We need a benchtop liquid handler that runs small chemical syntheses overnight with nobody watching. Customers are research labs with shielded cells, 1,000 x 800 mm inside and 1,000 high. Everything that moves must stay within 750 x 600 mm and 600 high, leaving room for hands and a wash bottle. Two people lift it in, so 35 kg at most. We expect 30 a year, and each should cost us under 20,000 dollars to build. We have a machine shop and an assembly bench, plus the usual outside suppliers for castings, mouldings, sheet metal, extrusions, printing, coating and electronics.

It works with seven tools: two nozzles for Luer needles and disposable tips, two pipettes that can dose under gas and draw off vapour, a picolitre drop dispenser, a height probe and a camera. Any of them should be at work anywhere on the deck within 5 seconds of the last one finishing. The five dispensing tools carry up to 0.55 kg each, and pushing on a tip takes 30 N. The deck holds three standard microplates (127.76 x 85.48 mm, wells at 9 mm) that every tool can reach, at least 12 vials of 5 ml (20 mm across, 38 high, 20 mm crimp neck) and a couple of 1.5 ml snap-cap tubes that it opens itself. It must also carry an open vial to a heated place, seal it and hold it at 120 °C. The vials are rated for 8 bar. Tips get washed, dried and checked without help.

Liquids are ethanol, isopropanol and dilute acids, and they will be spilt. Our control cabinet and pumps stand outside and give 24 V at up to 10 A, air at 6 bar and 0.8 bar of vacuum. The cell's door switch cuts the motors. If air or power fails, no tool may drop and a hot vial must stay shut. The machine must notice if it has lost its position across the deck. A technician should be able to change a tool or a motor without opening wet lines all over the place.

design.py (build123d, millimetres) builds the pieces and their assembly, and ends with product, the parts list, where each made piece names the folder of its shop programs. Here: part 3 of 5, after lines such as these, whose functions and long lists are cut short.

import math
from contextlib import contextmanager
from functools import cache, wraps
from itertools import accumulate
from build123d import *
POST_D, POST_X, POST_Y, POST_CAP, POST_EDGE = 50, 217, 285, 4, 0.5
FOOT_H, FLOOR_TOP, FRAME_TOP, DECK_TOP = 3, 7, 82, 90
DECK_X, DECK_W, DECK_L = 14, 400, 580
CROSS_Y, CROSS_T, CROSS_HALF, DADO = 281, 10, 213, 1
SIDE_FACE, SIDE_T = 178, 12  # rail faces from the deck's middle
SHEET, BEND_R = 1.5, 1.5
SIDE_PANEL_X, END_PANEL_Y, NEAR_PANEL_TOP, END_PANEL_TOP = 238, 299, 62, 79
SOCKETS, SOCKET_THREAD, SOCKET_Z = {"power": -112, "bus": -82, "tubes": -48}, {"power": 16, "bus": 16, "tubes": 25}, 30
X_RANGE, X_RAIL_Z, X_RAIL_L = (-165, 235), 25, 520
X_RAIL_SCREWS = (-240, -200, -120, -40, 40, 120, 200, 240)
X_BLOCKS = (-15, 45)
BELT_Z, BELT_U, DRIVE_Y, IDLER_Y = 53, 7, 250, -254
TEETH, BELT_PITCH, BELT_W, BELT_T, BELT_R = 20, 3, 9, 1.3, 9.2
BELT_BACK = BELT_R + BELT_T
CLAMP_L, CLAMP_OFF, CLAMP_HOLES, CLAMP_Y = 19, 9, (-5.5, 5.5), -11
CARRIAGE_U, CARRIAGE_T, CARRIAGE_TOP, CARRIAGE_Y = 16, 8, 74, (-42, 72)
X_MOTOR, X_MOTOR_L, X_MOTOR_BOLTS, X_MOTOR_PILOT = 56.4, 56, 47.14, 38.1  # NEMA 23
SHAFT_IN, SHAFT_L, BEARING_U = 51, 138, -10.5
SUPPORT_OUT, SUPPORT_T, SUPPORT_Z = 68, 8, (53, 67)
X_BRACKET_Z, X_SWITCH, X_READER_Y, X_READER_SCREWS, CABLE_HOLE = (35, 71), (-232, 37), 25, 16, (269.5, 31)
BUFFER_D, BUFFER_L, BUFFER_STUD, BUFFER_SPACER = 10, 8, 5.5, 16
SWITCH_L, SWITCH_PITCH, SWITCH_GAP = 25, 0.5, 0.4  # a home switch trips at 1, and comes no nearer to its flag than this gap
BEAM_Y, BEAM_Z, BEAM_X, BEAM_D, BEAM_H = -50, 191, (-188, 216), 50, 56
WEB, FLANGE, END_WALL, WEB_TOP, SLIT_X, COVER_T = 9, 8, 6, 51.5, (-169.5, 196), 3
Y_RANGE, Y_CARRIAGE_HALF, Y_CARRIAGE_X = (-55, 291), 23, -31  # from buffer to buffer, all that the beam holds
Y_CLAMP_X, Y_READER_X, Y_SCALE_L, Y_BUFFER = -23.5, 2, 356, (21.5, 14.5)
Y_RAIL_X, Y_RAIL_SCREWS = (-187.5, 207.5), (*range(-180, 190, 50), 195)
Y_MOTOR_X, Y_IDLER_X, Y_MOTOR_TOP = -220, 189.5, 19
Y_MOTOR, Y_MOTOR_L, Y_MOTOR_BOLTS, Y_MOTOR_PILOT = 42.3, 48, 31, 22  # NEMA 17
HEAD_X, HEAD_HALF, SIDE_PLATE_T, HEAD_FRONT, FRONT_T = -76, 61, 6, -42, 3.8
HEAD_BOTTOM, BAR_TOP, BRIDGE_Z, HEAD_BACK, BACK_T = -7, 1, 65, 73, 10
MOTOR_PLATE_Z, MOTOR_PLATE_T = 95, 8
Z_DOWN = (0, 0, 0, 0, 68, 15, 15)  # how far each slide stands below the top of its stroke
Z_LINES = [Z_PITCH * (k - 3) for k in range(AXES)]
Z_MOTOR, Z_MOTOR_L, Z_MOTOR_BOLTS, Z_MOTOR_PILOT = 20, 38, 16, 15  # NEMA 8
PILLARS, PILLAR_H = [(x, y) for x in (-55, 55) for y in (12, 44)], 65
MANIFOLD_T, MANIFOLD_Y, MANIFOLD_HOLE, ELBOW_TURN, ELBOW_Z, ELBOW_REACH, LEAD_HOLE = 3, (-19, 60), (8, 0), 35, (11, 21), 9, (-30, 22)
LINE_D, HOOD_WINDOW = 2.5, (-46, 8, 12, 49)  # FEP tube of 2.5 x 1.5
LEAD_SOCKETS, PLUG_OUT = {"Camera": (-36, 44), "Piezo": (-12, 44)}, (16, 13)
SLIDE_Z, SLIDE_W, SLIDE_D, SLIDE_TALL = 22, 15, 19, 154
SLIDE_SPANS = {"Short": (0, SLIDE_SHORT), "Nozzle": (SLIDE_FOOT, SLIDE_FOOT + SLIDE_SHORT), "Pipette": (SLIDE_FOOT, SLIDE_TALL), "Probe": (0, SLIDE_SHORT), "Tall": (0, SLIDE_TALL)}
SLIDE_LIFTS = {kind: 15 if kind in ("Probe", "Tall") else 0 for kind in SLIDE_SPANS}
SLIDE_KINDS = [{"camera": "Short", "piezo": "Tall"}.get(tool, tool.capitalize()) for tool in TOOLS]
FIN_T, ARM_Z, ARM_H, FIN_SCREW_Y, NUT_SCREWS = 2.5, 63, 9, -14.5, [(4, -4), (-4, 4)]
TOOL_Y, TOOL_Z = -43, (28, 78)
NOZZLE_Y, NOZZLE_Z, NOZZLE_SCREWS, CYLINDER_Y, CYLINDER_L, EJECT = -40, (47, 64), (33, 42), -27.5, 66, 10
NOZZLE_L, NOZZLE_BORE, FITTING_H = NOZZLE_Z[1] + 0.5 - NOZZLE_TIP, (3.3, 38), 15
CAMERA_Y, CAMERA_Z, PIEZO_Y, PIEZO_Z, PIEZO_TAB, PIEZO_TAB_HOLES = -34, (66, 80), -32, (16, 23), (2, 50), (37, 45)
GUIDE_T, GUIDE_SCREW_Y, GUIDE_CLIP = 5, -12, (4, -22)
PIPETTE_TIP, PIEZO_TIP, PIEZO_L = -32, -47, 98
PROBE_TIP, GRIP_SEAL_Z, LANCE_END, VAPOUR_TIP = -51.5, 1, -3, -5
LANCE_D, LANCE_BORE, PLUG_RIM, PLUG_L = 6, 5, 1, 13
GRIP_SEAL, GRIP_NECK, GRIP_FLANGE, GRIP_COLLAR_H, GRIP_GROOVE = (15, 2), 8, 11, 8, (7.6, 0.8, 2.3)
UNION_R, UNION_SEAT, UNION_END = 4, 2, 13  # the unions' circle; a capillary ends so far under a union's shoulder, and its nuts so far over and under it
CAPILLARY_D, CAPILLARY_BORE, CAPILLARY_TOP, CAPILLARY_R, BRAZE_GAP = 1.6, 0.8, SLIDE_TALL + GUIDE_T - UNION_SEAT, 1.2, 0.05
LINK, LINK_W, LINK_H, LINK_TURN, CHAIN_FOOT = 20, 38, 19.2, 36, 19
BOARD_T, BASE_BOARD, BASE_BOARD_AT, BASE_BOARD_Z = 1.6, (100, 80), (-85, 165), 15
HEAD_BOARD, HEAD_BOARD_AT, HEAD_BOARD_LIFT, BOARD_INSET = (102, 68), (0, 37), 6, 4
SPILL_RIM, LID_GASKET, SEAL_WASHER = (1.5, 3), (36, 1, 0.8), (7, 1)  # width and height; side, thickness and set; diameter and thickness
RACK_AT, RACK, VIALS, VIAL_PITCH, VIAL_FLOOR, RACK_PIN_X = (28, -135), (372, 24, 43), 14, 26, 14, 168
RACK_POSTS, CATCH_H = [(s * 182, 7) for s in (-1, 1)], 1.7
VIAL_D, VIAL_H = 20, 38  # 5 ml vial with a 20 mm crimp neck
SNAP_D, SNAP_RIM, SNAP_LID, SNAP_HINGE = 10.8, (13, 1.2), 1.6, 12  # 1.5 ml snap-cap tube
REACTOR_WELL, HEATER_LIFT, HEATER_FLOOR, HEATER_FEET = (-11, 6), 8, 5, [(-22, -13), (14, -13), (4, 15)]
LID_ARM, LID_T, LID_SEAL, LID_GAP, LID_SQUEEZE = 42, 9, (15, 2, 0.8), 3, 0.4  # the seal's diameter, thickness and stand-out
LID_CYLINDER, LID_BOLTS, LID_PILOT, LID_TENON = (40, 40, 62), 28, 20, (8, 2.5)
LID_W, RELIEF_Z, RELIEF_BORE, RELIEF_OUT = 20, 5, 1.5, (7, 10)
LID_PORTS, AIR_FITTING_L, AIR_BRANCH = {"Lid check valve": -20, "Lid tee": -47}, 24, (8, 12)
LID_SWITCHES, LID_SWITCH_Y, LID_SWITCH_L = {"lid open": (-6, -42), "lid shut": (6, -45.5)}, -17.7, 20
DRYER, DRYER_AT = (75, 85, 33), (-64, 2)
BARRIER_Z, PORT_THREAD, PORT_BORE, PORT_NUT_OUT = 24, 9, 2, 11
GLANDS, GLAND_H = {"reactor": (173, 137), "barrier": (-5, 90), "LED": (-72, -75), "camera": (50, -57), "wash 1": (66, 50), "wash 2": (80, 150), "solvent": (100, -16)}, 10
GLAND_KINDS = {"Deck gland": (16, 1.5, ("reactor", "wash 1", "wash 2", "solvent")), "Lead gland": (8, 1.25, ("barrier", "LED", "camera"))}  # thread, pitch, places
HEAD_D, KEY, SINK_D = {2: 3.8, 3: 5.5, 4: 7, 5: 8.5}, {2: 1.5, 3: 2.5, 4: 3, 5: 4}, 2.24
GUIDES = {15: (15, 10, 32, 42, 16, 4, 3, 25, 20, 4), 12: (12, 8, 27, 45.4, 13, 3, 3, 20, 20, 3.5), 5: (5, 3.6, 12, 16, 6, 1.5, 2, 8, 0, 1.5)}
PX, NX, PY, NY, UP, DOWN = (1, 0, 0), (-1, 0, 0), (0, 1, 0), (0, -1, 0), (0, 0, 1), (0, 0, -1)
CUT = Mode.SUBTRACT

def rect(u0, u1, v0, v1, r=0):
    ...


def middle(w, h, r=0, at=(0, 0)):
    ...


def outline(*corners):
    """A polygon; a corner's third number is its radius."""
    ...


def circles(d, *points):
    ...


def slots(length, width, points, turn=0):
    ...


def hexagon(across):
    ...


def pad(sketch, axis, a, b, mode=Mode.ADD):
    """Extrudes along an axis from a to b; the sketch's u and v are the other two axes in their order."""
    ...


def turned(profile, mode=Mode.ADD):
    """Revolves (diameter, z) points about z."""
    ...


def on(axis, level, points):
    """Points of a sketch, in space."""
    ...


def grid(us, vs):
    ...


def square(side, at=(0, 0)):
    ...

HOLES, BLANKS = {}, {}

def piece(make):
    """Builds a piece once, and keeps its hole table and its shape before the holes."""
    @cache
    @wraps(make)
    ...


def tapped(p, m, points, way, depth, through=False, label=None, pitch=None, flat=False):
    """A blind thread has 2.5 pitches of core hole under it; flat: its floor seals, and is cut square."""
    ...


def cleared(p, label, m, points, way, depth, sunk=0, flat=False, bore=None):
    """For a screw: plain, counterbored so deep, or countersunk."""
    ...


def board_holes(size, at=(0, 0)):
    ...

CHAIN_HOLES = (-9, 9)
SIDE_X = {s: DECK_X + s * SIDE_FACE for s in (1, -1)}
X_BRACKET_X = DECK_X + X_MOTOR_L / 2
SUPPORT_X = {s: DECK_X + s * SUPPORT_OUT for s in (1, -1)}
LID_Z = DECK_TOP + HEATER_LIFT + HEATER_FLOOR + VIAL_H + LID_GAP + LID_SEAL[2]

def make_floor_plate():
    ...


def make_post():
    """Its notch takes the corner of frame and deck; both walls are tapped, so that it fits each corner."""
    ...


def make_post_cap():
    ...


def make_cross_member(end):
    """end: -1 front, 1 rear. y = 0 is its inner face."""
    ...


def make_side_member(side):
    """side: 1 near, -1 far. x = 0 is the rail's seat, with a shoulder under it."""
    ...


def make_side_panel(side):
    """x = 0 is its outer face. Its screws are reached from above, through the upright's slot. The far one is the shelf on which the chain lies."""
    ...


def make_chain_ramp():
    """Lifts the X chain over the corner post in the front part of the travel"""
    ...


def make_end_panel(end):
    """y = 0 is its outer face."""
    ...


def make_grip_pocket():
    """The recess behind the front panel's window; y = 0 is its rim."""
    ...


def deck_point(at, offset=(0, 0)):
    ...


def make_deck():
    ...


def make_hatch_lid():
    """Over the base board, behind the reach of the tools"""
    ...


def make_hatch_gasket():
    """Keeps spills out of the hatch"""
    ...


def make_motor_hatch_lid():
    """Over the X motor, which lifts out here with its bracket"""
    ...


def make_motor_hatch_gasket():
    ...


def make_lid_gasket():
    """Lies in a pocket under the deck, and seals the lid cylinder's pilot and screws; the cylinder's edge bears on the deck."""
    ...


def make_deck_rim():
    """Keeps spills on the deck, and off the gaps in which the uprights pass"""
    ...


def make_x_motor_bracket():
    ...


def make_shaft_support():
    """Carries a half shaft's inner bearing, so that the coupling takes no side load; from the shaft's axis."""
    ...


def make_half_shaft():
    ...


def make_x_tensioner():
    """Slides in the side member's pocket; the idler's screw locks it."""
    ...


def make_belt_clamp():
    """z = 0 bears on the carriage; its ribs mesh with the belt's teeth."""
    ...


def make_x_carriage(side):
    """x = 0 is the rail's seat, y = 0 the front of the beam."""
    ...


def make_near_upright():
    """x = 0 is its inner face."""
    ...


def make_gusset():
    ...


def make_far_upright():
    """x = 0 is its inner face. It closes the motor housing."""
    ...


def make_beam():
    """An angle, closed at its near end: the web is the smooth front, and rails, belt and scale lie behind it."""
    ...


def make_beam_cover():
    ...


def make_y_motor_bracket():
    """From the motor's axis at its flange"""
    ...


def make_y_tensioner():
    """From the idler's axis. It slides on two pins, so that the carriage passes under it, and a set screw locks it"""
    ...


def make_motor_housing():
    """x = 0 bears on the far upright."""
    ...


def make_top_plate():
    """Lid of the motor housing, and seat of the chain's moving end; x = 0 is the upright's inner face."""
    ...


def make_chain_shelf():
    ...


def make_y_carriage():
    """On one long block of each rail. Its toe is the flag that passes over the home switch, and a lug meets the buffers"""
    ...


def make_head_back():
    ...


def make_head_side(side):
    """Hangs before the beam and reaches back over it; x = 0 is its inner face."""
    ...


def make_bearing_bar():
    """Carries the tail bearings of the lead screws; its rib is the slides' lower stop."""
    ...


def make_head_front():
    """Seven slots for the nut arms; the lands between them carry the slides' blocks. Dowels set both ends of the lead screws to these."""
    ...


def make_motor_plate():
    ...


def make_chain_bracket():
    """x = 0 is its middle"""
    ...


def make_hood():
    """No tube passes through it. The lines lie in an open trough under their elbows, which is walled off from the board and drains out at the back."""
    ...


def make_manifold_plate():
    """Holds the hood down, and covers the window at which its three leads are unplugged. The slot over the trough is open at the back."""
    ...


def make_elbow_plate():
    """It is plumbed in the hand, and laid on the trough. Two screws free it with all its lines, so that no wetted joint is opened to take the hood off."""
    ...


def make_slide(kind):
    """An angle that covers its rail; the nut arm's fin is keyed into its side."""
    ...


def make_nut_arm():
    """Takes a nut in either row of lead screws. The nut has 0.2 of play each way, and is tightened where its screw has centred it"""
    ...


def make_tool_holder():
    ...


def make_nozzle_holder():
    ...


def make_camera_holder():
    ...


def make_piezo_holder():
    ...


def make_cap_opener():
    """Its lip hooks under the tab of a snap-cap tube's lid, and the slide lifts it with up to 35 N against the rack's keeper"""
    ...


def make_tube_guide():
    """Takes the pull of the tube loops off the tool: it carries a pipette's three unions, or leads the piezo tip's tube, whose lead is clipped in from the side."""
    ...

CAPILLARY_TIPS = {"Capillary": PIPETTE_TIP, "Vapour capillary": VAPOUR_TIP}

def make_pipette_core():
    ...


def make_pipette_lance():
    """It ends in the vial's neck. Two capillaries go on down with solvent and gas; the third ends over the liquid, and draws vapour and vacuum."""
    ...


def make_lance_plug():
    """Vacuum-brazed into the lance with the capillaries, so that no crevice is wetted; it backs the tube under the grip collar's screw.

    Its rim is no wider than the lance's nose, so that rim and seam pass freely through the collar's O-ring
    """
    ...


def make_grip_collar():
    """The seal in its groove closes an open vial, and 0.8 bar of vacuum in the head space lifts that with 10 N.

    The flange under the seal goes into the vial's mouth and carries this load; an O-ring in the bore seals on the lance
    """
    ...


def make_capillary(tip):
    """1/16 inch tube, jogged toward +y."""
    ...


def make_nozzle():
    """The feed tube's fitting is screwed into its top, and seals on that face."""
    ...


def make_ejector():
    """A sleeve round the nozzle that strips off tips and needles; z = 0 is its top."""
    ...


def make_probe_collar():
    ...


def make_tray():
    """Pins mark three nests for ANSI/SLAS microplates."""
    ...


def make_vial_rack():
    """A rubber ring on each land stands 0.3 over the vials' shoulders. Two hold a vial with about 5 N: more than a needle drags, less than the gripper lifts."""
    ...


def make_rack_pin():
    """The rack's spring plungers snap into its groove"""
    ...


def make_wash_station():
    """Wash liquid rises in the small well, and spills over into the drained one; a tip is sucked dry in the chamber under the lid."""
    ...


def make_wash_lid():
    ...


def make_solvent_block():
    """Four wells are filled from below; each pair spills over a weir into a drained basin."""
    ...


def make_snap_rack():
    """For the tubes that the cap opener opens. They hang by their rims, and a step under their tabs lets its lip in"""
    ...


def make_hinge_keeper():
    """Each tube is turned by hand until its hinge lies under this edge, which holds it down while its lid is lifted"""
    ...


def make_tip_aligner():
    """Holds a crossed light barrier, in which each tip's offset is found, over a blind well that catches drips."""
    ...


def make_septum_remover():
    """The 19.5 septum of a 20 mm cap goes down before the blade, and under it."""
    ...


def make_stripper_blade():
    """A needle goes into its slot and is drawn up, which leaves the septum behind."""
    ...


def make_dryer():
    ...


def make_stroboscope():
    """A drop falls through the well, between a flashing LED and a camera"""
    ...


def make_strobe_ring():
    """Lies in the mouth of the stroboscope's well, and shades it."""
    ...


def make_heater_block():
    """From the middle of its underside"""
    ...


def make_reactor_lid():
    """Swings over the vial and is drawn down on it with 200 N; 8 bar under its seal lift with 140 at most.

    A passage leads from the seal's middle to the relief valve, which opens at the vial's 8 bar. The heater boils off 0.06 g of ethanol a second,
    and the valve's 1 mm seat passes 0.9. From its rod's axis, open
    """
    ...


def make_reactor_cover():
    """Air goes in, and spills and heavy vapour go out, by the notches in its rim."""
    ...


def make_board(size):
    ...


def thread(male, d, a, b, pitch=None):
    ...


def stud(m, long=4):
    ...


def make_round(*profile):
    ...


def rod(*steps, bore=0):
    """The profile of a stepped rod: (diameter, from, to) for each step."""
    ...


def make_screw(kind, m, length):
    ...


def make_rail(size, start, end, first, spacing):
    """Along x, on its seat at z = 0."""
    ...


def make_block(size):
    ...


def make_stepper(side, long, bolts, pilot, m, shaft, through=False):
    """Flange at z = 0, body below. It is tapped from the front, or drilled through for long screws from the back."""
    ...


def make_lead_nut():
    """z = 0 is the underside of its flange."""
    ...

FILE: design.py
@piece
def make_rotor(side, long, shaft, front, back):
    """Its shaft stands out so far at either end, with a flat toward +y."""
    with BuildPart() as p:
        turned(rod((shaft, -long - back, -0.79 * long), (0.54 * side, -0.79 * long, -0.21 * long), (shaft, -0.21 * long, front)))
        pad(rect(-5, 5, shaft / 2 - 0.5, 5), "z", 4, front, CUT)
        if back:
            pad(rect(-5, 5, shaft / 2 - 0.5, 5), "z", -long - back, -long - 4, CUT)
    return p


def toothed_rim(bore):
    """A flanged rim for a 3M belt, about z = 0."""
    turned(rod((22, -6, -5), (2 * BELT_R - 0.06, -5, 5), (22, 5, 6), bore=bore))
    angles = [2 * math.pi * k / TEETH for k in range(TEETH)]
    pad(circles(1.8, *[(8.9 * math.cos(a), 8.9 * math.sin(a)) for a in angles]), "z", -5, 5, CUT)


@piece
def make_pulley(bore):
    with BuildPart() as p:
        toothed_rim(bore)
        turned(rod((10.4, -12.5, -12), (14.5, -12, -6), bore=bore))
        tapped(p, 3, [(0, 7.25, -9.7)], NY, 7.25 - bore / 2 + 0.5, through=True, label="shaft")
    return p


@piece
def make_idler():
    with BuildPart() as p:
        toothed_rim(8.1)
        turned(rod((12.1, -4.05, 4.05)), CUT)
    return p


@piece
def make_belt(centres):
    """HTD 3M, 9 wide, round pulleys at x = 0 and centres."""
    with BuildPart() as p:
        pad(slots(centres + 2 * BELT_BACK, 2 * BELT_BACK, [(centres / 2, 0)]), "z", -BELT_W / 2, BELT_W / 2)
        pad(slots(centres + 2 * BELT_R, 2 * BELT_R, [(centres / 2, 0)]), "z", -BELT_W / 2, BELT_W / 2, CUT)
    return p


@piece
def make_coupling():
    """Half of the motor's hub comes off, so that the motor lifts out; the slit hub clamps the half shaft at any angle."""
    with BuildPart() as p:
        turned([(6.35, -12.5), (25, -12.5), (25, -3), (21, -3), (21, 3), (25, 3), (25, 12.5), (8, 12.5), (8, 0), (6.35, 0)])
        pad(rect(0, 13, -0.5, 0.5), "z", 3, 12.5, CUT)
        pad(rect(-13, 13, 0, 13), "z", -13, -3, CUT)
        tapped(p, 3, [(x, 0, -7.75) for x in (-8, 8)], NY, 11, through=True)
        cleared(p, "clamp", 3, [(8, 12.5, 7.75)], NY, 12, sunk=9)
        tapped(p, 3, [(8, -0.5, 7.75)], NY, 10.5, through=True)
    return p


@piece
def make_coupling_cap():
    """The loose half of the motor's hub"""
    with BuildPart() as p:
        turned(rod((25, -12.5, -3.2), bore=6.35))
        pad(rect(-13, 13, -13, 0.2), "z", -13, -3, CUT)
        cleared(p, "motor", 3, [(x, 12.5, -7.75) for x in (-8, 8)], NY, 12.5, sunk=9)
    return p


@piece
def make_lock_nut():
    with BuildPart() as p:
        pad(hexagon(8), "z", 0, 2.5)
        pad(circles(5), "z", 0, 2.5, CUT)
    return p


@piece
def make_catch_screw():
    with BuildPart() as p:
        turned(rod((2, -4, 0), (3, 0, CATCH_H), (4.5, CATCH_H, CATCH_H + 2)))
        pad(hexagon(KEY[2]), "z", CATCH_H + 0.8, CATCH_H + 2, CUT)
    return p


@piece
def make_ejector_piston():
    """Its rod has a female thread, and flats that hold it when it is drawn out."""
    end = NOZZLE_Z[0] - 0.5 - NOZZLE_Z[1]
    with BuildPart() as p:
        turned(rod((5, end, 35), (10, 35, 45)))
        for s in (-1, 1):
            pad(rect(2 * s, 3 * s, -3, 3), "z", end + 1, end + 5, CUT)
        tapped(p, 3, [(0, 0, end)], UP, 7)
    return p


@piece
def make_lid_cylinder():
    """z = 0 bears on the deck's underside; its pilot stands through the deck."""
    long, wide, high = LID_CYLINDER
    with BuildPart() as p:
        pad(middle(long, wide, 4), "z", -high, 0)
        pad(circles(LID_PILOT - 0.05), "z", 0, 14)
        turned(rod((25, -45, -25), (12.06, -25, 14)), CUT)
        for x, _ in LID_SWITCHES.values():
            pad(circles(4, (x, LID_SWITCH_Y)), "z", -high, 0, CUT)
            pad(rect(x - 1.25, x + 1.25, -wide, LID_SWITCH_Y), "z", -high, 0, CUT)
        tapped(p, 5, on("z", 0, square(LID_BOLTS)), DOWN, 10)
        for name, z in LID_PORTS.items():
            tapped(p, 5, [(-long / 2, 0, z)], PX, 5.2, label=name)
    return p


@piece
def make_angle_valve(d, long, branch, bore):
    """On an M5 stud, with a branch toward +x: (how far it reaches, its height)."""
    reach, high = branch
    with BuildPart() as p:
        turned(rod((5, -4, 4), (d, 4, long)))
        pad(hexagon(d), "z", 0, 4)
        pad(circles(d - 2, (0, high)), "x", 0, reach)
        pad(circles(bore, (0, high)), "x", reach - 4, reach, CUT)
        pad(circles(RELIEF_BORE), "z", -4, 2, CUT)
    return p


@piece
def make_lid_rod():
    """From the same level as its cylinder; a tenon keys the lid."""
    shoulder, (tenon, deep) = LID_Z - FRAME_TOP, LID_TENON
    with BuildPart() as p:
        turned(rod((12, -37, shoulder + deep)))
        for s in (-1, 1):
            pad(rect(-7, 7, s * tenon / 2, s * 7), "z", shoulder, shoulder + deep, CUT)
        tapped(p, 5, [(0, 0, shoulder + deep)], DOWN, 9)
    return p


@piece
def make_lead_plug():
    """Angled; its lead leaves toward -y."""
    reach, high = PLUG_OUT
    with BuildPart() as p:
        turned([(8, 0), (10.5, 0), (10.5, 7), (9, 7), (9, high + 4.5), (0, high + 4.5), (0, 6), (8, 6)])
        pad(circles(7, (0, high)), "y", -reach, 0)
    return p


@piece
def make_box(long, wide, high, r=0):
    with BuildPart() as p:
        pad(middle(long, wide, r), "z", 0, high)
    return p


@piece
def make_read_head(long, wide, high, apart):
    """Screwed down at x = 0; it reads at its far end."""
    with BuildPart() as p:
        pad(rect(-3, long - 3, -wide / 2, wide / 2, 1), "z", 0, high)
        cleared(p, "carriage", 2, [(0, y, high) for y in (-apart / 2, apart / 2)], DOWN, high, flat=True)
    return p


@piece
def make_bush(d, long):
    """Slit, so that its barb passes the hole."""
    with BuildPart() as p:
        barb = [(d - 1.8, -long - 1.5), (d - 0.6, -long - 1.5), (d + 0.7, -long - 0.1), (d - 0.1, -long - 0.1)]
        turned([*barb, (d - 0.1, 0), (d + 2.5, 0), (d + 2.5, 1.2), (d - 1.8, 1.2)])
        pad(rect(0, d, -1.2, 1.2), "z", -long - 1.5, 1.2, CUT)
    return p


@piece
def make_spacer(high, m=3):
    """Hexagon, male below and female above."""
    with BuildPart() as p:
        pad(hexagon(HEAD_D[m]), "z", 0, high)
        pad(circles(m), "z", -2 * m, 0)
        pad(circles(m), "z", high - min(high - 0.5, 8), high, CUT)
    return p


@piece
def make_elbow(high):
    """M5 bulkhead push-in elbow; its upper port looks to -y."""
    with BuildPart() as p:
        turned(rod((3, -12, -4), (5, -4, 0), (8, 0, high - 5), (9, high - 5, high + 4)))
        pad(hexagon(9), "z", 0, 5)
        pad(circles(8, (0, high)), "y", 2 - ELBOW_REACH, 0)
        pad(circles(9.5, (0, high)), "y", -ELBOW_REACH, 2 - ELBOW_REACH)
        pad(circles(LINE_D, (0, high)), "y", -ELBOW_REACH, 0, CUT)
        pad(circles(1.6), "z", -12, high, CUT)
    return p


@piece
def make_nozzle_fitting():
    with BuildPart() as p:
        turned(rod((4, -4, 4), (6.5, 4, FITTING_H - 2), (7.5, FITTING_H - 2, FITTING_H)))
        pad(hexagon(7), "z", 0, 4)
        turned(rod((1.5, -4, 4), (LINE_D, 4, FITTING_H)), CUT)
    return p


@piece
def make_union():
    """A ferrule nut at each end; z = 0 is its shoulder."""
    with BuildPart() as p:
        turned(rod((4, -UNION_END, -GUIDE_T), (5, -GUIDE_T, 0), (6.2, 0, 6), (4.5, 6, 8), (6, 8, UNION_END)))
        turned(rod((CAPILLARY_D, -UNION_END, -UNION_SEAT), (CAPILLARY_BORE, -UNION_SEAT, UNION_SEAT), (LINE_D, UNION_SEAT, UNION_END)), CUT)
    return p


@piece
def make_snap_tube():
    """z = 0 is the underside of its rim; the lid's hinge lies toward -y."""
    rim, high = SNAP_RIM
    with BuildPart() as p:
        turned([(0, -38), (3.6, -38), (SNAP_D, -20), (SNAP_D, 0), (rim, 0), (rim, high), (9, high), (9, -20), (2.4, -37), (0, -37)])
        pad(rect(-2, 2, -SNAP_HINGE, -5), "z", 0, high)
        pad(rect(-2, 2, -SNAP_HINGE, -rim / 2 - 1), "z", high, high + SNAP_LID)
    return p


@piece
def make_snap_lid():
    """With its tab toward +y, and the plug that seals in the tube."""
    rim, high = SNAP_RIM
    with BuildPart() as p:
        pad(circles(rim), "z", high, high + SNAP_LID)
        pad(rect(-2, 2, -rim / 2 - 1, 0), "z", high, high + SNAP_LID)
        pad(rect(-3.5, 3.5, 0, rim / 2 + 3.5, 2), "z", high, high + SNAP_LID)
        turned(rod((9, -2, high), bore=7.6))
    return p


def link_plate(pin, other):
    """A side plate, round about one pin and hollowed for the next link at the other."""
    way, r = math.copysign(1, other - pin), LINK_H / 2
    with BuildSketch() as s:
        add(outline((pin, -r), (other - 2 * way, -r), (other - 2 * way, 0), (other - 4 * way, 0), (other - 4 * way, r), (pin, r)))
        add(circles(LINK_H, (pin, 0)))
        add(circles(LINK_H + 0.4, (other, 0)), mode=CUT)
    return s.sketch


@piece
def make_link(kind):
    """Along x from its rear pin; it bends toward +z. The first and the last link have a foot for two screws."""
    r, half = LINK_H / 2, LINK_W / 2
    rear, front = (-LINK, 0) if kind == "start" else (0, LINK)
    with BuildPart() as p:
        for s in (-1, 1):
            if kind != "start":
                pad(link_plate(rear, front), "y", s * (half - 1.8), s * half)
                pad(circles(5.2, (rear, 0)), "y", s * (half - 1.8), s * half, CUT)
            if kind != "end":
                pad(link_plate(front, rear), "y", s * (half - 3.8), s * (half - 2))
                pad(circles(5, (front, 0)), "y", s * (half - 2), s * half)
            pad(rect(rear + 9.8, front - 9.8, -r, r), "y", s * (half - 3.8), s * half)
            for up in (-1, 1):
                pad(outline((rear + 7, up * r), (rear + 7, up * 7.2), (rear + 10, up * 2), (front - 7, up * 7.2), (front - 7, up * r)), "y", s * (half - 3.8), s * half)
        for up in (-1, 1):
            pad(rect(rear + 5, front - 5, 3.8 - half, half - 3.8), "z", up * (r - 1.8), up * r)
        if kind != "link":
            x, up = (-CHAIN_FOOT, -1) if kind == "start" else (CHAIN_FOOT, 1)
            pad(middle(18, LINK_W, 1, (x, 0)), "z", up * (r - 2), up * r)
            cleared(p, "foot", 3, [(x, y, up * (r - 2)) for y in CHAIN_HOLES], (0, 0, up), 2)
    return p


@piece
def make_piezo_tip():
    """Shaft, sleeve and the 2.8 wide silicon and glass chip; z = 0 is its nozzle."""
    with BuildPart() as p:
        low, high = (z - PIEZO_TIP for z in (PIEZO_Z[0], PIEZO_Z[1] + 14))
        turned(rod((4.2, 16, low - 5), (7, low - 5, low), (3.98, low, high), (1.6, high, PIEZO_L), bore=0.8))
        pad(outline((-0.3, 0), (0.3, 0), (1.4, 3), (1.4, 16.5), (-1.4, 16.5), (-1.4, 3)), "y", -0.5, 0.5)
    return p


@piece
def make_led():
    with BuildPart() as p:
        turned([(0, 0), (5.8, 0), (5.8, 1), (5, 1), (5, 6.1), (0, 6.1)])
        with Locations((0, 0, 6.1)):
            Sphere(2.5)
        pad(middle(3, 0.5), "z", -4, 0)
    return p


@piece
def make_o_ring(bore, cord):
    with BuildPart() as p:
        Torus((bore + cord) / 2, cord / 2)
    return p


# ---------------------------------------------------------------- the parts list, and the order of assembly
PIECES, MAKERS, PLACES, BODY, JOINS, ORDER = {}, {}, {}, {}, [], [[]]
ALU, SHEET_ALU, STAINLESS = "aluminium 6061-T6", "aluminium 5052-H32", "stainless steel 303"
WETTED = "PPS-GF40"
SATIN, DARK, BLACK, WHITE, BEIGE, BLUE = "aluminium", "#4d4841 anodised", "black anodised", "#f1f1f3 paint", "#bcae9a plastic", "#8cc8ea plastic"
COATED, GREY_COAT, BLACK_COAT = "#4d4841 paint", "#a7abb0 paint", "#1d1d1f paint"  # against acid: epoxy powder, and PFA on the heater block


def made(name, make, *sizes, material=ALU, finish=SATIN, folder=None, **facts):
    MAKERS[name] = make, sizes
    make(*sizes)
    PIECES[name] = {"folder": folder or name.lower().replace(" ", "_"), "material": material, "finish": finish, **facts}


def bought(name, what, make, *sizes, threads=(), **facts):
    MAKERS[name] = make, sizes
    make(*sizes)
    own = [thread(False, h["d"], h["at"], Vector(h["at"]) + Vector(h["way"]) * h["depth"], h["pitch"]) for h in HOLES[make, sizes] if h["kind"] == "tap"]
    PIECES[name] = {"bought": what, **facts, **({"threads": [*own, *threads]} if own or threads else {})}


def at(origin, z=UP, x=None):
    return Plane(origin, x_dir=x, z_dir=z).location


def copy_of(name, body, place):
    copy = f"{name}-{sum(c.rpartition('-')[0] == name for c in PLACES) + 1}"
    PLACES[copy], BODY[copy] = place, body
    return copy


def step(copies, come=None, travel=100, **how):
    ORDER[-1].append({"put": list(copies), **({"from": [round(v, 6) for v in come], "travel": travel} if come else {}), **how})
    return copies


def put(name, body, *places, join=None, **how):
    """Adds copies in one step; join is (the copy that they join, how)."""
    copies = step([copy_of(name, body, place) for place in places], **how)
    JOINS.extend([c, *join] for c in copies if join)
    return copies[0]


@contextmanager
def group(name, **how):
    ORDER.append([])
    yield
    steps = ORDER.pop()
    ORDER[-1].append({"group": name, "steps": steps})
    step(["@" + name], **how)


def seats(copy, label, sunk=0):
    """Where a copy's holes of that label take a screw: z points out of the hole."""
    rows = [h for h in HOLES[MAKERS[copy.rpartition("-")[0]]] if h["label"] == label]
    return rows, [PLACES[copy] * at(Vector(h["at"]) + Vector(h["way"]) * (h["seat"] + sunk), -Vector(h["way"])) for h in rows]


def fit(name, body, places, travel, join=None):
    """Puts parts in along their own axes, one step for each direction."""
    ways = [tuple(round(v, 6) + 0 for v in Plane(place).z_dir) for place in places]
    for way in dict.fromkeys(ways):
        put(name, body, *[place for place, w in zip(places, ways) if w == way], come=way, travel=travel, join=join)


def screws(kind, m, length, body, places):
    name = f"{kind} screw M{m}x{length}"
    if name not in PIECES:
        standard = dict(Cap="ISO4762", Flat="ISO10642", Set="ISO4026", Button="ISO7380", Rail="low-head screw for 5 mm guide rails,")[kind]
        bought(name, f"{standard} M{m}x{length}", make_screw, kind, m, length, finish="stainless steel",
               **(dict(material="stainless steel 304", threads=[thread(True, m, (0, 0, 0), (0, 0, -length))]) if kind == "Rail" else {}))
    fit(name, body, places, length + 6)


def screw(copy, label, length, only=None, kind="Cap"):
    rows, places = seats(copy, label)
    screws("Flat" if rows[0]["sink"] else kind, rows[0]["m"], length, BODY[copy], [q for h, q in zip(rows, places) if only is None or h["at"][0] in only])


def set_screw(copy, label, length, reach):
    """Its tip bears so far inside the mouth of its hole."""
    screws("Set", 3, length, BODY[copy], seats(copy, label, reach - length)[1])


def press_in(name, copy, label, sunk=0, flip=False):
    places = [q * Rot(180, 0, 0) if flip else q for q in seats(copy, label, sunk)[1]]
    way = Plane(seats(copy, label)[1][0]).z_dir
    put(name, BODY[copy], *places, come=way, travel=20, join=(copy, "press"))


def bush(copy, label, far_side=False):
    """A nylon bush keeps cables off the edge of a hole."""
    rows, places = seats(copy, label)
    d, long = rows[0]["d"], rows[0]["depth"]
    name = f"Cable bush {d}x{long}"
    if name not in PIECES:
        bought(name, f"slit snap bush for a {d} mm hole, {long} long", make_bush, d, long, material="PA6", finish="black plastic", flexible=True)
    fit(name, BODY[copy], [q * Pos(0, 0, -long) * Rot(180, 0, 0) if far_side else q for q in places], 20, join=(copy, "snap"))


def bearing(size, body, shaft_body, place, seat, **how):
    rings = step([copy_of(f"Bearing {size} outer", body, place), copy_of(f"Bearing {size} inner", shaft_body, place)], **how)
    JOINS.append([rings[0], seat, "press"])
    return rings[1]


def home_switches(body, places, stands_out):
    """Each is screwed in to its gap, and locked by a nut."""
    fit("Home switch", body, places, 50)
    fit("Lock nut", body, [q * Pos(0, 0, -stands_out) for q in places], 50)


def guide(name, rail_body, block_body, rail_place, block_places, **how):
    return step([copy_of(f"{name} rail", rail_body, rail_place), *[copy_of(f"{name} block", block_body, q) for q in block_places]], **how)[0]


def copies(name):
    make, sizes = MAKERS[name]
    return [place * make(*sizes) for copy, place in PLACES.items() if copy.rpartition("-")[0] == name]


def list_made():
    made("Floor plate", make_floor_plate, material=SHEET_ALU, finish=BLACK)
    made("Post", make_post)
    made("Post cap", make_post_cap)
    for word, s in (("Front", -1), ("Rear", 1)):
        made(f"{word} cross member", make_cross_member, s, finish=DARK)
        made(f"{word} panel", make_end_panel, s, material=SHEET_ALU, finish=WHITE)
    for word, s in (("Near", 1), ("Far", -1)):
        made(f"{word} side member", make_side_member, s, finish=DARK)
        made(f"{word} panel", make_side_panel, s, material=SHEET_ALU, finish=WHITE)
        made(f"{word} carriage", make_x_carriage, s)
        made(f"{word} head side", make_head_side, s)
    made("Chain ramp", make_chain_ramp, material="acetal (POM)", finish="white plastic")
    made("Hatch lid", make_hatch_lid, material=SHEET_ALU, finish=COATED)
    made("Hatch gasket", make_hatch_gasket, material="rubber FKM", finish="black rubber")
    made("Motor hatch lid", make_motor_hatch_lid, material=SHEET_ALU, finish=COATED)
    made("Motor hatch gasket", make_motor_hatch_gasket, material="rubber FKM", finish="black rubber")
    made("Lid gasket", make_lid_gasket, material="rubber FKM", finish="black rubber")
    made("Grip pocket", make_grip_pocket, material="PA12", finish=WHITE)
    made("Deck", make_deck, finish=COATED, threads=[thread(False, 4, (*deck_point(RACK_AT, (x, 0)), 8), (*deck_point(RACK_AT, (x, 0)), 0)) for x in (-RACK_PIN_X, RACK_PIN_X)])
    made("X motor bracket", make_x_motor_bracket)
    made("Shaft support", make_shaft_support)
    made("Half shaft", make_half_shaft, material=STAINLESS, finish="stainless steel")
    made("X tensioner", make_x_tensioner)
    made("Belt clamp", make_belt_clamp)
    made("Near upright", make_near_upright)
    made("Gusset", make_gusset)
    made("Far upright", make_far_upright)
    made("Beam", make_beam)
    made("Beam cover", make_beam_cover, material=SHEET_ALU)
    made("Y motor bracket", make_y_motor_bracket)
    made("Y tensioner", make_y_tensioner)
    made("Motor housing", make_motor_housing, material="PA12", finish=WHITE)
    made("Top plate", make_top_plate)
    made("Chain shelf", make_chain_shelf, material=SHEET_ALU, finish=WHITE)
    made("Y carriage", make_y_carriage)
    made("Head back", make_head_back)
    made("Bearing bar", make_bearing_bar)
    made("Head front", make_head_front)
    made("Motor plate", make_motor_plate)
    made("Chain bracket", make_chain_bracket)
    made("Hood", make_hood, material="PA12", finish="#d3d2dc paint")
    made("Manifold plate", make_manifold_plate, material="stainless steel 304", finish="stainless steel")
    made("Elbow plate", make_elbow_plate, material="stainless steel 304", finish="stainless steel")
    for kind in SLIDE_SPANS:
        made(f"{kind} slide", make_slide, kind)
    made("Nut arm", make_nut_arm)
    made("Tool holder", make_tool_holder)
    made("Nozzle holder", make_nozzle_holder)
    made("Camera holder", make_camera_holder, finish=BLACK)
    made("Piezo holder", make_piezo_holder)
    made("Cap opener", make_cap_opener, material="stainless steel 304", finish="stainless steel")
    made("Tube guide", make_tube_guide, material="acetal (POM)", finish="black plastic")
    made("Pipette core", make_pipette_core, material="stainless steel 316", finish="stainless steel")
    made("Pipette lance", make_pipette_lance, material="stainless steel 316", finish="stainless steel")
    made("Lance plug", make_lance_plug, material="stainless steel 316", finish="stainless steel")
    made("Grip collar", make_grip_collar, material=STAINLESS, finish="stainless steel")
    for name, tip in CAPILLARY_TIPS.items():
        made(name, make_capillary, tip, material="stainless steel 316", finish="stainless steel")
    made("Nozzle", make_nozzle, material="stainless steel 316", finish="stainless steel")
    made("Ejector", make_ejector, material=STAINLESS, finish="stainless steel")
    made("Probe collar", make_probe_collar, finish="#d01c24 anodised")
    made("Tray", make_tray, finish=GREY_COAT)
    made("Vial rack", make_vial_rack, finish=GREY_COAT)
    made("Rack pin", make_rack_pin, material=STAINLESS, finish="stainless steel", threads=[thread(True, 4, (0, 0, -1.5), (0, 0, -7))])
    made("Wash station", make_wash_station, material=WETTED, finish=BEIGE)
    made("Wash lid", make_wash_lid, material=WETTED, finish=BEIGE)
    made("Solvent block", make_solvent_block, material=WETTED, finish=BEIGE)
    made("Snap-cap rack", make_snap_rack, finish=GREY_COAT, folder="snap_cap_rack")
    made("Hinge keeper", make_hinge_keeper, material="stainless steel 304", finish="stainless steel")
    made("Tip aligner", make_tip_aligner, finish=BLACK_COAT)
    made("Septum remover", make_septum_remover, finish=BLACK_COAT)
    made("Stripper blade", make_stripper_blade, material="stainless steel 304", finish="stainless steel")
    made("Dryer", make_dryer, finish=GREY_COAT)
    made("Stroboscope", make_stroboscope, finish=GREY_COAT)
    made("Strobe ring", make_strobe_ring, material="stainless steel 304", finish="stainless steel")
    made("Heater block", make_heater_block, finish=GREY_COAT)
    made("Reactor lid", make_reactor_lid, material=STAINLESS, finish="stainless steel")
    made("Reactor cover", make_reactor_cover, finish=GREY_COAT)
    made("Base board", make_board, BASE_BOARD, material="FR4", finish="green plastic")
    made("Head board", make_board, HEAD_BOARD, material="FR4", finish="green plastic")

def list_bought():
    stainless = dict(material="stainless steel 420", finish="stainless steel")
    steel, black = dict(material="steel", finish="steel"), dict(material="PA6", finish="black plastic")
    bought("Foot", "machine foot 48 mm M8x18 with rubber sole", make_round, (0, 0), (46, 0), (48, 1), (48, FOOT_H), (8, FOOT_H), (8, 21), (0, 21), threads=[thread(True, 8, (0, 0, FOOT_H), (0, 0, 21))], **steel)
    bought("Clinch nut", "CLINCH M3", make_round, *rod((4.2, -0.9, 0), (6.3, 0, 1.5), bore=3))
    bought("Board standoff", "STANDOFF M3x12", make_round, *rod((4.2, 0, 12), bore=3))
    bought("Panel standoff", "blind self-clinching standoff M3x8", make_round, (0, 0), (4.28, 0), (4.28, SHEET), (4.2, SHEET), (4.2, 8), (3, 8), (3, 1), (0, 1), threads=[thread(False, 3, (0, 0, 8), (0, 0, 1))], material="steel", finish=WHITE)
    bought("Insert", "INSERT M3x4", make_round, *rod((4, -4, 0), bore=3))
    for d, long in ((3, 8), (3, 12), (3, 16), (4, 12), (4, 16), (4, 24), (6, 12)):
        bought(f"Dowel {d}x{long}", f"ISO2338 {d}x{long}", make_round, (0, 0), (0.8 * d, 0), (d, 0.1 * d), (d, long - 0.1 * d), (0.8 * d, long), (0, long))
    for size, bore, split, outside, wide in ((688, 8, 10.6, 16, 5), (683, 3, 4.3, 7, 3)):
        bought(f"Bearing {size} inner", f"BEARING {size}", make_round, *rod((split, 0, wide), bore=bore))
        bought(f"Bearing {size} outer", f"BEARING {size}", make_round, *rod((outside, 0, wide), bore=split + 0.4))
    for name, size, rail, grams in (("X", 15, (-X_RAIL_L / 2, X_RAIL_L / 2, -240, 40), (550, 59)), ("Y", 12, (*Y_RAIL_X, Y_RAIL_SCREWS[0], 25), (257, 54)), ("Z", 5, (0.5, 120.5, 5.5, 15), (15, 4))):
        what = f"stainless miniature ball guide {size} mm, rail {rail[1] - rail[0]:.0f} with {'one long wiped block' if name == 'Y' else 'two wiped blocks'}"
        bought(f"{name} rail", what, make_rail, size, *rail, grams=grams[0], **stainless)
        bought(f"{name} block", what, make_block, size, grams=grams[1], **stainless)
    motor = dict(material="steel", finish="blackened steel")
    what = "NEMA 23 stepper motor, double shaft cut to 18.5 at both ends, 24 V 2.8 A 2.5 mH 1.26 N m"
    bought("X stator", what, make_stepper, X_MOTOR, X_MOTOR_L, X_MOTOR_BOLTS, X_MOTOR_PILOT, 4, 6.35, grams=520, **motor)
    bought("X rotor", what, make_rotor, X_MOTOR, X_MOTOR_L, 6.35, 18.5, 18.5, grams=200, **steel)
    what = "NEMA 17 stepper motor, 24 V 1.5 A 3.2 mH 0.55 N m"
    bought("Y stator", what, make_stepper, Y_MOTOR, Y_MOTOR_L, Y_MOTOR_BOLTS, Y_MOTOR_PILOT, 3, 5, grams=280, **motor)
    bought("Y rotor", what, make_rotor, Y_MOTOR, Y_MOTOR_L, 5, 24, 0, grams=90, **steel)
    what, tail = "NEMA 8 stepper motor 24 V 0.6 A 0.04 N m with through holes, Tr5x2 lead screw and flanged anti-backlash nut of acetal in a brass shell", MOTOR_PLATE_Z + MOTOR_PLATE_T - BAR_TOP
    bought("Z stator", what, make_stepper, Z_MOTOR, Z_MOTOR_L, Z_MOTOR_BOLTS, Z_MOTOR_PILOT, 2, 5, True, grams=62, **motor)
    # The motor's bearings locate the screw; its tail slides into the tail bearing, with 0.5 of end float.
    screw_ = rod((5, -Z_MOTOR_L, -30), (10.8, -30, -8), (5, -8, tail - 0.5), (2.99, tail - 0.5, tail + 3.5))
    bought("Z lead screw", what, make_round, *screw_[:-1], (2.2, tail + 4), (0, tail + 4), grams=32, **steel)
    bought("Z nut", what, make_lead_nut, grams=4, material="brass", finish="brass")
    bought("X pulley", "toothed pulley 3M, 20 teeth, bore 8", make_pulley, 8, material=ALU, finish=SATIN)
    bought("Y pulley", "toothed pulley 3M, 20 teeth, bore 5", make_pulley, 5, material=ALU, finish=SATIN)
    bought("Idler", "toothed idler 3M, 20 teeth, on sealed ball bearings", make_idler, material=ALU, finish=SATIN)
    bought("Idler sleeve", PIECES["Idler"]["bought"], make_round, *rod((8, -7, -4), (12, -4, 4), (8, 4, 7), bore=5.1), **steel)
    bought("X belt", f"toothed belt HTD {2 * (DRIVE_Y - IDLER_Y) + TEETH * BELT_PITCH:g}-3M-9, steel-corded polyurethane", make_belt, DRIVE_Y - IDLER_Y, material="TPU", finish="black rubber")
    bought("Y belt", f"toothed belt HTD {2 * (Y_IDLER_X - Y_MOTOR_X) + TEETH * BELT_PITCH:g}-3M-9, steel-corded polyurethane", make_belt, Y_IDLER_X - Y_MOTOR_X, material="TPU", finish="black rubber")
    bought("Coupling", "bellows coupling 6.35 to 8, with a split hub and a clamp hub", make_coupling, material=ALU, finish=SATIN)
    bought("Coupling cap", PIECES["Coupling"]["bought"], make_coupling_cap, material=ALU, finish=SATIN)
    for axis in "XY":
        bought(f"{axis} buffer", "polyurethane buffer 10x8, 90 Shore A, with M4 stud", make_round, *rod((4, -BUFFER_STUD, 0), (BUFFER_D, 0, BUFFER_L)),
               threads=[thread(True, 4, (0, 0, 0), (0, 0, -BUFFER_STUD))], material="TPU", finish="black rubber")
    bought("Home switch", "inductive home switch M5x0.5, 25 long, 1 mm on all metals, 24 V 10 mA, NPN open collector", make_round, *rod((5, -SWITCH_L, 0)),
           threads=[thread(True, 5, (0, 0, 0), (0, 0, -SWITCH_L), SWITCH_PITCH)], material="brass", finish="nickel")
    bought("Lock nut", "ISO4035 M5x0.5", make_lock_nut, finish="nickel")
    bought("X scale", "self-adhesive linear scale tape 6x440", make_box, 440, 6, 0.3, material="steel", finish="brass")
    bought("Y scale", f"self-adhesive linear scale tape 6x{Y_SCALE_L}", make_box, Y_SCALE_L, 6, 0.3, material="steel", finish="brass")
    bought("X read head", "linear encoder read head 5 um, 5 V 40 mA, side reading", make_read_head, 22, 24, 6, X_READER_SCREWS, grams=8, **black)
    bought("Y read head", "linear encoder read head 5 um, 5 V 40 mA, flat", make_read_head, 26, 12.4, 3, 6, grams=3, **black)
    for name, kind in (("Chain link", "link"), ("Chain start", "start"), ("Chain end", "end")):
        bought(name, "cable chain 15x30, pitch 20, with end brackets and tie combs", make_link, kind, **black)
    for name, what, m, bore in zip(SOCKET_NAMES, ("keyed panel socket, 3 poles 24 V 10 A", "keyed panel socket, 19 poles shielded", "gland for a tube bundle of 11 to 17 mm"), SOCKET_THREAD.values(), (8, 8, 17)):
        bought(name, f"M{m} {what}", make_round, *rod((m - 3, -18, -10), (m, -10, 0), (m + 4, 0, 2), (m, 2, 16), bore=bore),
               threads=[thread(True, m, (0, 0, 0), (0, 0, -10), 1.5)], material="brass", finish="nickel")
    for (name, (m, pitch, _)), seal, bore in zip(GLAND_KINDS.items(), ("with a multi-hole FKM seal", "for 2 to 4 mm, with an FKM seal"), (10, 4.5)):
        bought(name, f"M{m} cable gland IP68 {seal}", make_round, *rod((m, -7, 0), (m + 4, 0, 3), (m + 2, 3, GLAND_H), bore=bore),
               threads=[thread(True, m, (0, 0, 0), (0, 0, -7), pitch)], material="brass", finish="nickel")
    for lead, poles in zip(LEAD_SOCKETS, (4, 3)):
        bought(f"{lead} socket", f"M8 keyed panel socket, {poles} poles shielded, whose lead plugs on at its back", make_round, *rod((6, -12, -MANIFOLD_T), (8, -MANIFOLD_T, 0), (11, 0, 2), (8, 2, 7.5)),
               threads=[thread(True, 8, (0, 0, 0), (0, 0, -MANIFOLD_T), 1), thread(True, 8, (0, 0, 7.5), (0, 0, 2), 1)], material="brass", finish="nickel")
        bought(f"{lead} plug", f"M8 keyed angle plug, {poles} poles shielded", make_lead_plug, threads=[thread(False, 8, (0, 0, 0), (0, 0, 6), 1)], **black)
    for name, high, m in (("Board spacer", HEAD_BOARD_LIFT, 3), ("Pillar", PILLAR_H, 3), ("Buffer spacer", BUFFER_SPACER, 4)):
        bought(name, f"hexagon spacer M{m}x{high}", make_spacer, high, m, material="brass", finish="nickel",
               threads=[thread(True, m, (0, 0, 0), (0, 0, -2 * m)), thread(False, m, (0, 0, high), (0, 0, high - min(high - 0.5, 8)))])
    for name, high in zip(("Elbow", "Long elbow"), ELBOW_Z):
        bought(name, f"swivelling push-in bulkhead {name.lower()} M5, from 1.6 to {LINE_D} mm tube", make_elbow, high, threads=stud(5), material="PP", finish=BLUE)
    bought("Nozzle fitting", f"straight push-in fitting M4 for {LINE_D} mm tube, with a PTFE face seal", make_nozzle_fitting, threads=stud(4), material="PP", finish=BLUE)
    bought("Tube union", f"PEEK bulkhead union M5 with two finger-tight ferrule nuts, 1/16 inch to {LINE_D} mm tube, 35 bar", make_union, threads=stud(5, GUIDE_T), material=WETTED, finish=BEIGE)
    bought("Piezo union", f"PEEK in-line union with two finger-tight ferrule nuts, 1/16 inch to {LINE_D} mm tube, 35 bar", make_union, material=WETTED, finish=BEIGE)
    what = "round air cylinder, bore 10, stroke 10, spring return, nose M8x1, female rod end M3, with a push-in fitting for 2 mm tube"
    barrel = ((5.1, -8), (8, -8), (8, 0), (14, 0), (14, 12.5), (11, 12.5), (11, 46), (14, 46), (14, 55.5), (7, 55.5), (7, CYLINDER_L), (2, CYLINDER_L), (2, 45), (10.1, 45), (10.1, 25), (5.1, 25))
    bought("Ejector cylinder", what, make_round, *barrel, threads=[thread(True, 8, (0, 0, 0), (0, 0, -8), 1)], grams=22, material=ALU, finish=BLACK)
    bought("Ejector piston", what, make_ejector_piston, grams=12, **stainless)
    what = "pneumatic swing clamp cylinder, bore 25, which turns 90 degrees in one plane and then draws down 5, with a magnet piston and M5 ports"
    bought("Lid cylinder", what, make_lid_cylinder, grams=230, material=ALU, finish=SATIN)
    bought("Lid piston", what, make_round, *rod((24.94, -40, -25), bore=12.06), grams=20, material=ALU, finish=SATIN)
    bought("Lid rod", what, make_lid_rod, grams=85, **stainless)
    for name, what in zip(LID_PORTS, ("pilot-operated check valve", "push-in run tee")):
        bought(name, f"{what} M5 for 4 mm air tube", make_angle_valve, 10, AIR_FITTING_L, AIR_BRANCH, 4, threads=stud(5), grams=12, material="brass", finish="nickel")
    bought("Lid switch", "magnetic cylinder switch for a 4 mm round slot, with its clamp, 24 V 10 mA, NPN open collector", make_round, *rod((4, 0, LID_SWITCH_L)), **black)
    bought("Relief valve", f"angle relief valve M5, set to 8 bar, 1 mm FFKM seat for 200 C, with a ferrule outlet for {LINE_D} mm tube", make_angle_valve, 7, 15, RELIEF_OUT, LINE_D,
           threads=stud(5), material="stainless steel 316", finish="stainless steel")
    bought("Lid seal", "PTFE-faced flat seal 2x15x2", make_round, *rod((LID_SEAL[0], 0, LID_SEAL[1]), bore=2), material="rubber FKM", finish="black rubber")
    bought("Grip seal", "flat seal 7.4x15x2", make_round, *rod((GRIP_SEAL[0], 0, GRIP_SEAL[1]), bore=7.4), material="rubber FKM", finish="black rubber")
    bought("Lance seal", "ORING 6x1", make_o_ring, LANCE_D, 1, material="rubber FKM", finish="black rubber")
    for name, make in (("Snap-cap tube", make_snap_tube), ("Snap-cap lid", make_snap_lid)):
        bought(name, "snap-cap tube 1.5 ml with hinged lid", make, material="PP", finish="#e6e9f0 plastic")
    bought("Catch ring", "ORING 2.8x1.9", make_o_ring, 2.8, 1.9, material="rubber FKM", finish="black rubber")
    bought("Catch screw", f"precision shoulder screw M2, shoulder 3x{CATCH_H}", make_catch_screw, threads=[thread(True, 2, (0, 0, 0), (0, 0, -4))], material=STAINLESS, finish="stainless steel")
    bought("Nozzle seal", "ORING 3.6x1", make_o_ring, 3.6, 1, material="rubber FKM", finish="black rubber")
    bought("Camera", "miniature USB camera 5 V 0.2 A with lens", make_round, *rod((11, -21, -14), (14, -14, 0), (7.98, 0, 18)), grams=18, material=ALU, finish=BLACK)
    bought("Height probe", "touch probe 8 mm with long stylus, 24 V 10 mA, NPN open collector", make_round, *rod((2.5, PROBE_TIP - TOOL_Z[1], -70), (7.98, -70, 0), (11, 0, 3)), grams=22, **steel)
    bought("Piezo tip", "piezoelectric pipetting tip, 70 V, 60 pl", make_piezo_tip, grams=3, material="stainless steel 316", finish="#b9ad98 plastic")
    vial = ((0, 0), (19, 0), (VIAL_D, 0.5), (VIAL_D, 27), (16, 30), (16, 34), (VIAL_D, 34), (VIAL_D, VIAL_H), (12.6, VIAL_H), (12.6, 29), (17.6, 26), (17.6, 1.5), (0, 1.5))
    bought("Vial", "crimp vial 5 ml, 20 mm neck, for 8 bar", make_round, *vial, material="glass", finish="clear")
    cap = ((VIAL_D, -6), (20.8, -6), (20.8, 0.9), (19.8, 1.4), (9, 1.4), (9, 0.9), (0, 0.9), (0, 0), (VIAL_D, 0))
    for colour, finish in (("Silver", SATIN), ("Red", "#c8203c paint"), ("Green", "#2f9e6e paint")):
        bought(f"{colour} cap", f"{colour.lower()} crimp cap 20 mm with septum", make_round, *cap, material=ALU, finish=finish)
    bought("Spring plunger", "ball spring plunger M4x14, 12 N, with locking patch", make_round, (0, -15.58), (1, -15.58), (2.2, -14.98), (2.2, -14.5), (4, -14.5), (4, 0), (0, 0), threads=[thread(True, 4, (0, 0, 0), (0, 0, -14.5))], **stainless)
    # The nut presses its ferrule on the port's floor; its head stays clear.
    bought("Port nut", f"flangeless tube nut M6 with ferrule for {LINE_D} mm tube", make_round, *rod((4.8, -PORT_THREAD - 2.5, -8), (6, -8, 2), (9, 2, PORT_NUT_OUT), bore=LINE_D),
           threads=[thread(True, 6, (0, 0, 2), (0, 0, -8))], material="PP", finish="#d9b27a plastic")
    bought("Light barrier", "crossed ring light barrier 22 mm, 24 V 30 mA, NPN open collector", make_round, *rod((21.9, 0, 15), bore=10), **black)
    bought("Drying pad", "absorbent felt pad 68x78", make_box, DRYER[0] - 7, DRYER[1] - 7, 4, 5.5, material="felt", finish="white felt")
    bought("Strobe LED", "LED 5", make_led)
    bought("Strobe camera", "miniature USB camera 5 V 0.2 A with macro lens", make_round, *rod((9.98, -55, 0), (12, 0, 6)), grams=20, material=ALU, finish=BLACK)
    bought("Insulator", "steatite spacer 3.4x10x8", make_round, *rod((10, 0, HEATER_LIFT), bore=3.4), grams=1.5, material="ceramic", finish="white paint")
    bought("Sealing washer", "M3 sealing washer 7x1, stainless steel with a bonded FKM ring", make_round, *rod((SEAL_WASHER[0], 0, SEAL_WASHER[1]), bore=3.2), material="stainless steel 304", finish="stainless steel")
    bought("Deck rim", "FKM strip 1.5x3, 2 m long", make_deck_rim, material="rubber FKM", finish="black rubber")
    bought("Cartridge heater", "cartridge heater 6x25, 24 V 50 W, with sealed leads", make_round, *rod((5.96, -24.5, 2)), **steel)
    bought("Temperature sensor", "Pt1000 sensor 3x25", make_round, *rod((3, -21.5, 3.5)), **steel)
    bought("Thermal cut-out", "hermetically sealed thermal cut-out 160 C, 24 V 5 A, M4 stud, with potted leads", make_round, *rod((4, -5.5, 0), (12, 0, 8)), threads=[thread(True, 4, (0, 0, 0), (0, 0, -5.5))], material="stainless steel 304", finish="stainless steel")
    bought("Inlet filter", "sintered inlet filter 12x25 for 3 mm tube", make_round, *rod((12, 0, 25), (5, 25, 32)), material="stainless steel 316", finish="stainless steel")
    bottle = ((0, 0), (92, 0), (101, 5), (101, 140), (88, 165), (45, 190), (45, 216), (36, 216), (36, 188), (83, 162), (95, 139), (95, 5), (0, 5))
    bought("Wash bottle", "laboratory bottle 1 l, GL45", make_round, *bottle, threads=[thread(True, 45, (0, 0, 196), (0, 0, 216), 4)], material="glass", finish="clear")
    cap = ((45, 196), (57, 196), (57, 219), (54, 221), (24, 221), (24, 233), (4, 233), (4, 216), (45, 216))
    bought("Bottle cap", "GL45 cap with tube port", make_round, *cap, threads=[thread(False, 45, (0, 0, 196), (0, 0, 216), 4)], material="PP", finish="#1446b4 plastic")


X_SWITCH_BACK, Y_SWITCH_BACK = SIDE_X[-1] - GUIDES[15][5] + SWITCH_GAP + SWITCH_L, FLANGE + GUIDES[12][4] - SWITCH_GAP - SWITCH_L
GANTRY = Pos(0, BEAM_Y, BEAM_Z)
HEAD = GANTRY * Pos(HEAD_X, 0, 0)
Y_CARRIAGE = HEAD * Pos(Y_CARRIAGE_X, 0, 0)
SLIDES = [HEAD * Pos(x - 1, HEAD_FRONT, SLIDE_Z + SLIDE_LIFTS[kind] - down) for x, kind, down in zip(Z_LINES, SLIDE_KINDS, Z_DOWN)]
NUT_ARMS = [frame * Pos(0, 0, ARM_Z - SLIDE_LIFTS[kind]) for frame, kind in zip(SLIDES, SLIDE_KINDS)]
SIDES = (("Near", 1), ("Far", -1))
Z_SWITCH_BACK = SLIDE_Z + ARM_Z + ARM_H + SWITCH_GAP + SWITCH_L
SOCKET_NAMES = ("Power socket", "Bus socket", "Tube gland")


def build_frame():
    floor = put("Floor plate", "base", Pos())
    press_in("Board standoff", floor, "standoffs", flip=True)
    with group("frame", come=UP):
        front = put("Front cross member", "base", Pos(0, -CROSS_Y, 0))
        for s in (-1, 1):
            post = put("Post", "base", Pos(s * POST_X, -POST_Y, FLOOR_TOP) * Rot(0, 0, 180 + 45 * (s + 1)), come=NY)
            put("Post cap", "base", PLACES[post] * Pos(0, 0, DECK_TOP - POST_CAP - FLOOR_TOP), come=UP, join=(post, "glue"))
        screw(front, "posts", 12)
        for word, s in SIDES:
            put(f"{word} side member", "base", Pos(SIDE_X[s], 0, 0), come=PY)
        screw(front, "sides", 20)
        with group("rear end", come=PY):
            rear = put("Rear cross member", "base", Pos(0, CROSS_Y, 0))
            for s in (-1, 1):
                post = put("Post", "base", Pos(s * POST_X, POST_Y, FLOOR_TOP) * Rot(0, 0, 45 * (1 - s)), come=PY)
                put("Post cap", "base", PLACES[post] * Pos(0, 0, DECK_TOP - POST_CAP - FLOOR_TOP), come=UP, join=(post, "glue"))
            screw(rear, "posts", 12)
        screw(rear, "sides", 20)
    screw(floor, "frame", 12)
    bush("Far side member-1", "bush", far_side=True)
    put("Foot", "base", *[Pos(x, y, 0) for x, y in grid((-POST_X, POST_X), (-POST_Y, POST_Y))], come=DOWN, travel=30)
    for member in (front, rear):
        fit("Buffer spacer", "base", seats(member, "buffers")[1], 20)
        fit("X buffer", "base", seats(member, "buffers", -BUFFER_SPACER)[1], 20)
    for name, x in zip(SOCKET_NAMES, SOCKETS.values()):
        fit(name, "base", [at((x, CROSS_Y + CROSS_T, SOCKET_Z), PY)], 30)
    screw(put("Grip pocket", "base", Pos(0, SHEET - END_PANEL_Y, 0), come=PY, travel=60), "ears", 12)
    board = put("Base board", "base", Pos(*BASE_BOARD_AT, BASE_BOARD_Z), come=UP)
    screws("Cap", 3, 6, "base", [PLACES[board] * Pos(x, y, BOARD_T) for x, y in board_holes(BASE_BOARD)])


def build_x_axis():
    with group("X motor", come=UP):
        bracket = put("X motor bracket", "base", Pos(X_BRACKET_X, DRIVE_Y, BELT_Z))
        flange = at((X_BRACKET_X, DRIVE_Y, BELT_Z), PX, PY)
        step([copy_of("X stator", "base", flange), copy_of("X rotor", "X drive", flange)], come=NX)
        screw(bracket, "motor", 12)
    screw("Rear cross member-1", "bracket", 16)
    for word, s in SIDES:
        out, member, face = (s, 0, 0), f"{word} side member-1", SIDE_X[s]
        rail = at((face, 0, X_RAIL_Z), out, PY)
        screw(guide("X", "base", "gantry", rail, [rail * Pos(BEAM_Y + y, 0, 0) for y in X_BLOCKS], come=UP), "seat", 12, only=X_RAIL_SCREWS)
        axle = lambda x, y=DRIVE_Y: at((x, y, BELT_Z), out, (0, s, 0))
        coupling = put("Coupling", "X drive", axle(DECK_X + s * (SHAFT_IN - 1)), path=[[s * 15, 0, 0], [0, 0, 100]])
        with group(f"{word.lower()} shaft support", come=UP):
            support = put("Shaft support", "base", Pos(SUPPORT_X[s], DRIVE_Y, BELT_Z))
            bearing(688, "base", "X drive", at((SUPPORT_X[s] + SUPPORT_T / 2 - 5, DRIVE_Y, BELT_Z), PX, PY), support, come=PX, travel=20)
        # The shaft stands on the press's anvil while its bearing is pressed on by the inner ring. A sleeve on the outer ring then presses
        # that into the side member, and the shaft slides into the support's bearing and the slack coupling.
        with group(f"{word.lower()} half shaft", come=out, travel=200):
            shaft = put("Half shaft", "X drive", axle(DECK_X + s * SHAFT_IN))
            ring = bearing(688, "base", "X drive", axle(face + s * BEARING_U), member, come=out)
        JOINS.extend([[ring, shaft, "press"], [coupling, shaft, "clamp"], [coupling, "X rotor-1", "clamp"]])
        screw("Rear cross member-1", "supports", 16, only=[SUPPORT_X[s]])
        pulley = put("X pulley", "X drive", axle(face + s * BELT_U), path=[[s * 16.8, 0, 0], [0, -10, 0], [0, 0, 100]])
        set_screw(pulley, "shaft", 3, 3.75)
        ORDER[-1][-1]["travel"] = 40
        screw(put("Coupling cap", "X drive", PLACES[coupling], come=UP), "motor", 10)
        put("X tensioner", "base", Pos(face - s * 8, IDLER_Y, BELT_Z), come=(-s, 0, 0), travel=30)
        idler = axle(face + s * BELT_U, IDLER_Y)
        step([copy_of("Idler sleeve", "base", idler), copy_of("Idler", f"X idler {word.lower()}", idler)], come=UP)
        screws("Cap", 5, 25, "base", [idler * Pos(0, 0, 7)])
        put("X belt", "base", at((face + s * BELT_U, IDLER_Y, BELT_Z), PX, PY), in_place="wound")
        carriage = put(f"{word} carriage", "gantry", Pos(face, BEAM_Y, 0), come=out)
        screw(carriage, "blocks", 8)
        put("Belt clamp", "gantry", at((face + s * BELT_U, BEAM_Y + CLAMP_Y, BELT_Z + BELT_BACK), UP, (0, -s, 0)), come=out)
        screw(carriage, "clamp", 10)
    screw("Front cross member-1", "jack", 25)
    # The clamp hubs are tightened with both carriages on their buffers, which phases the two belts.
    for k in (1, 2):
        screw(f"Coupling-{k}", "clamp", 10)
    home_switches("base", [at((X_SWITCH_BACK, *X_SWITCH), PX)], X_SWITCH_BACK - SIDE_X[-1] - SIDE_T)
    put("X scale", "base", at((SIDE_X[-1], 10, CARRIAGE_TOP + 3), NX, PY), come=UP, join=("Far side member-1", "glue"))
    screw(put("X read head", "gantry", Pos(SIDE_X[-1] - CARRIAGE_U - CARRIAGE_T / 2, BEAM_Y + X_READER_Y, CARRIAGE_TOP), come=UP), "carriage", 10)
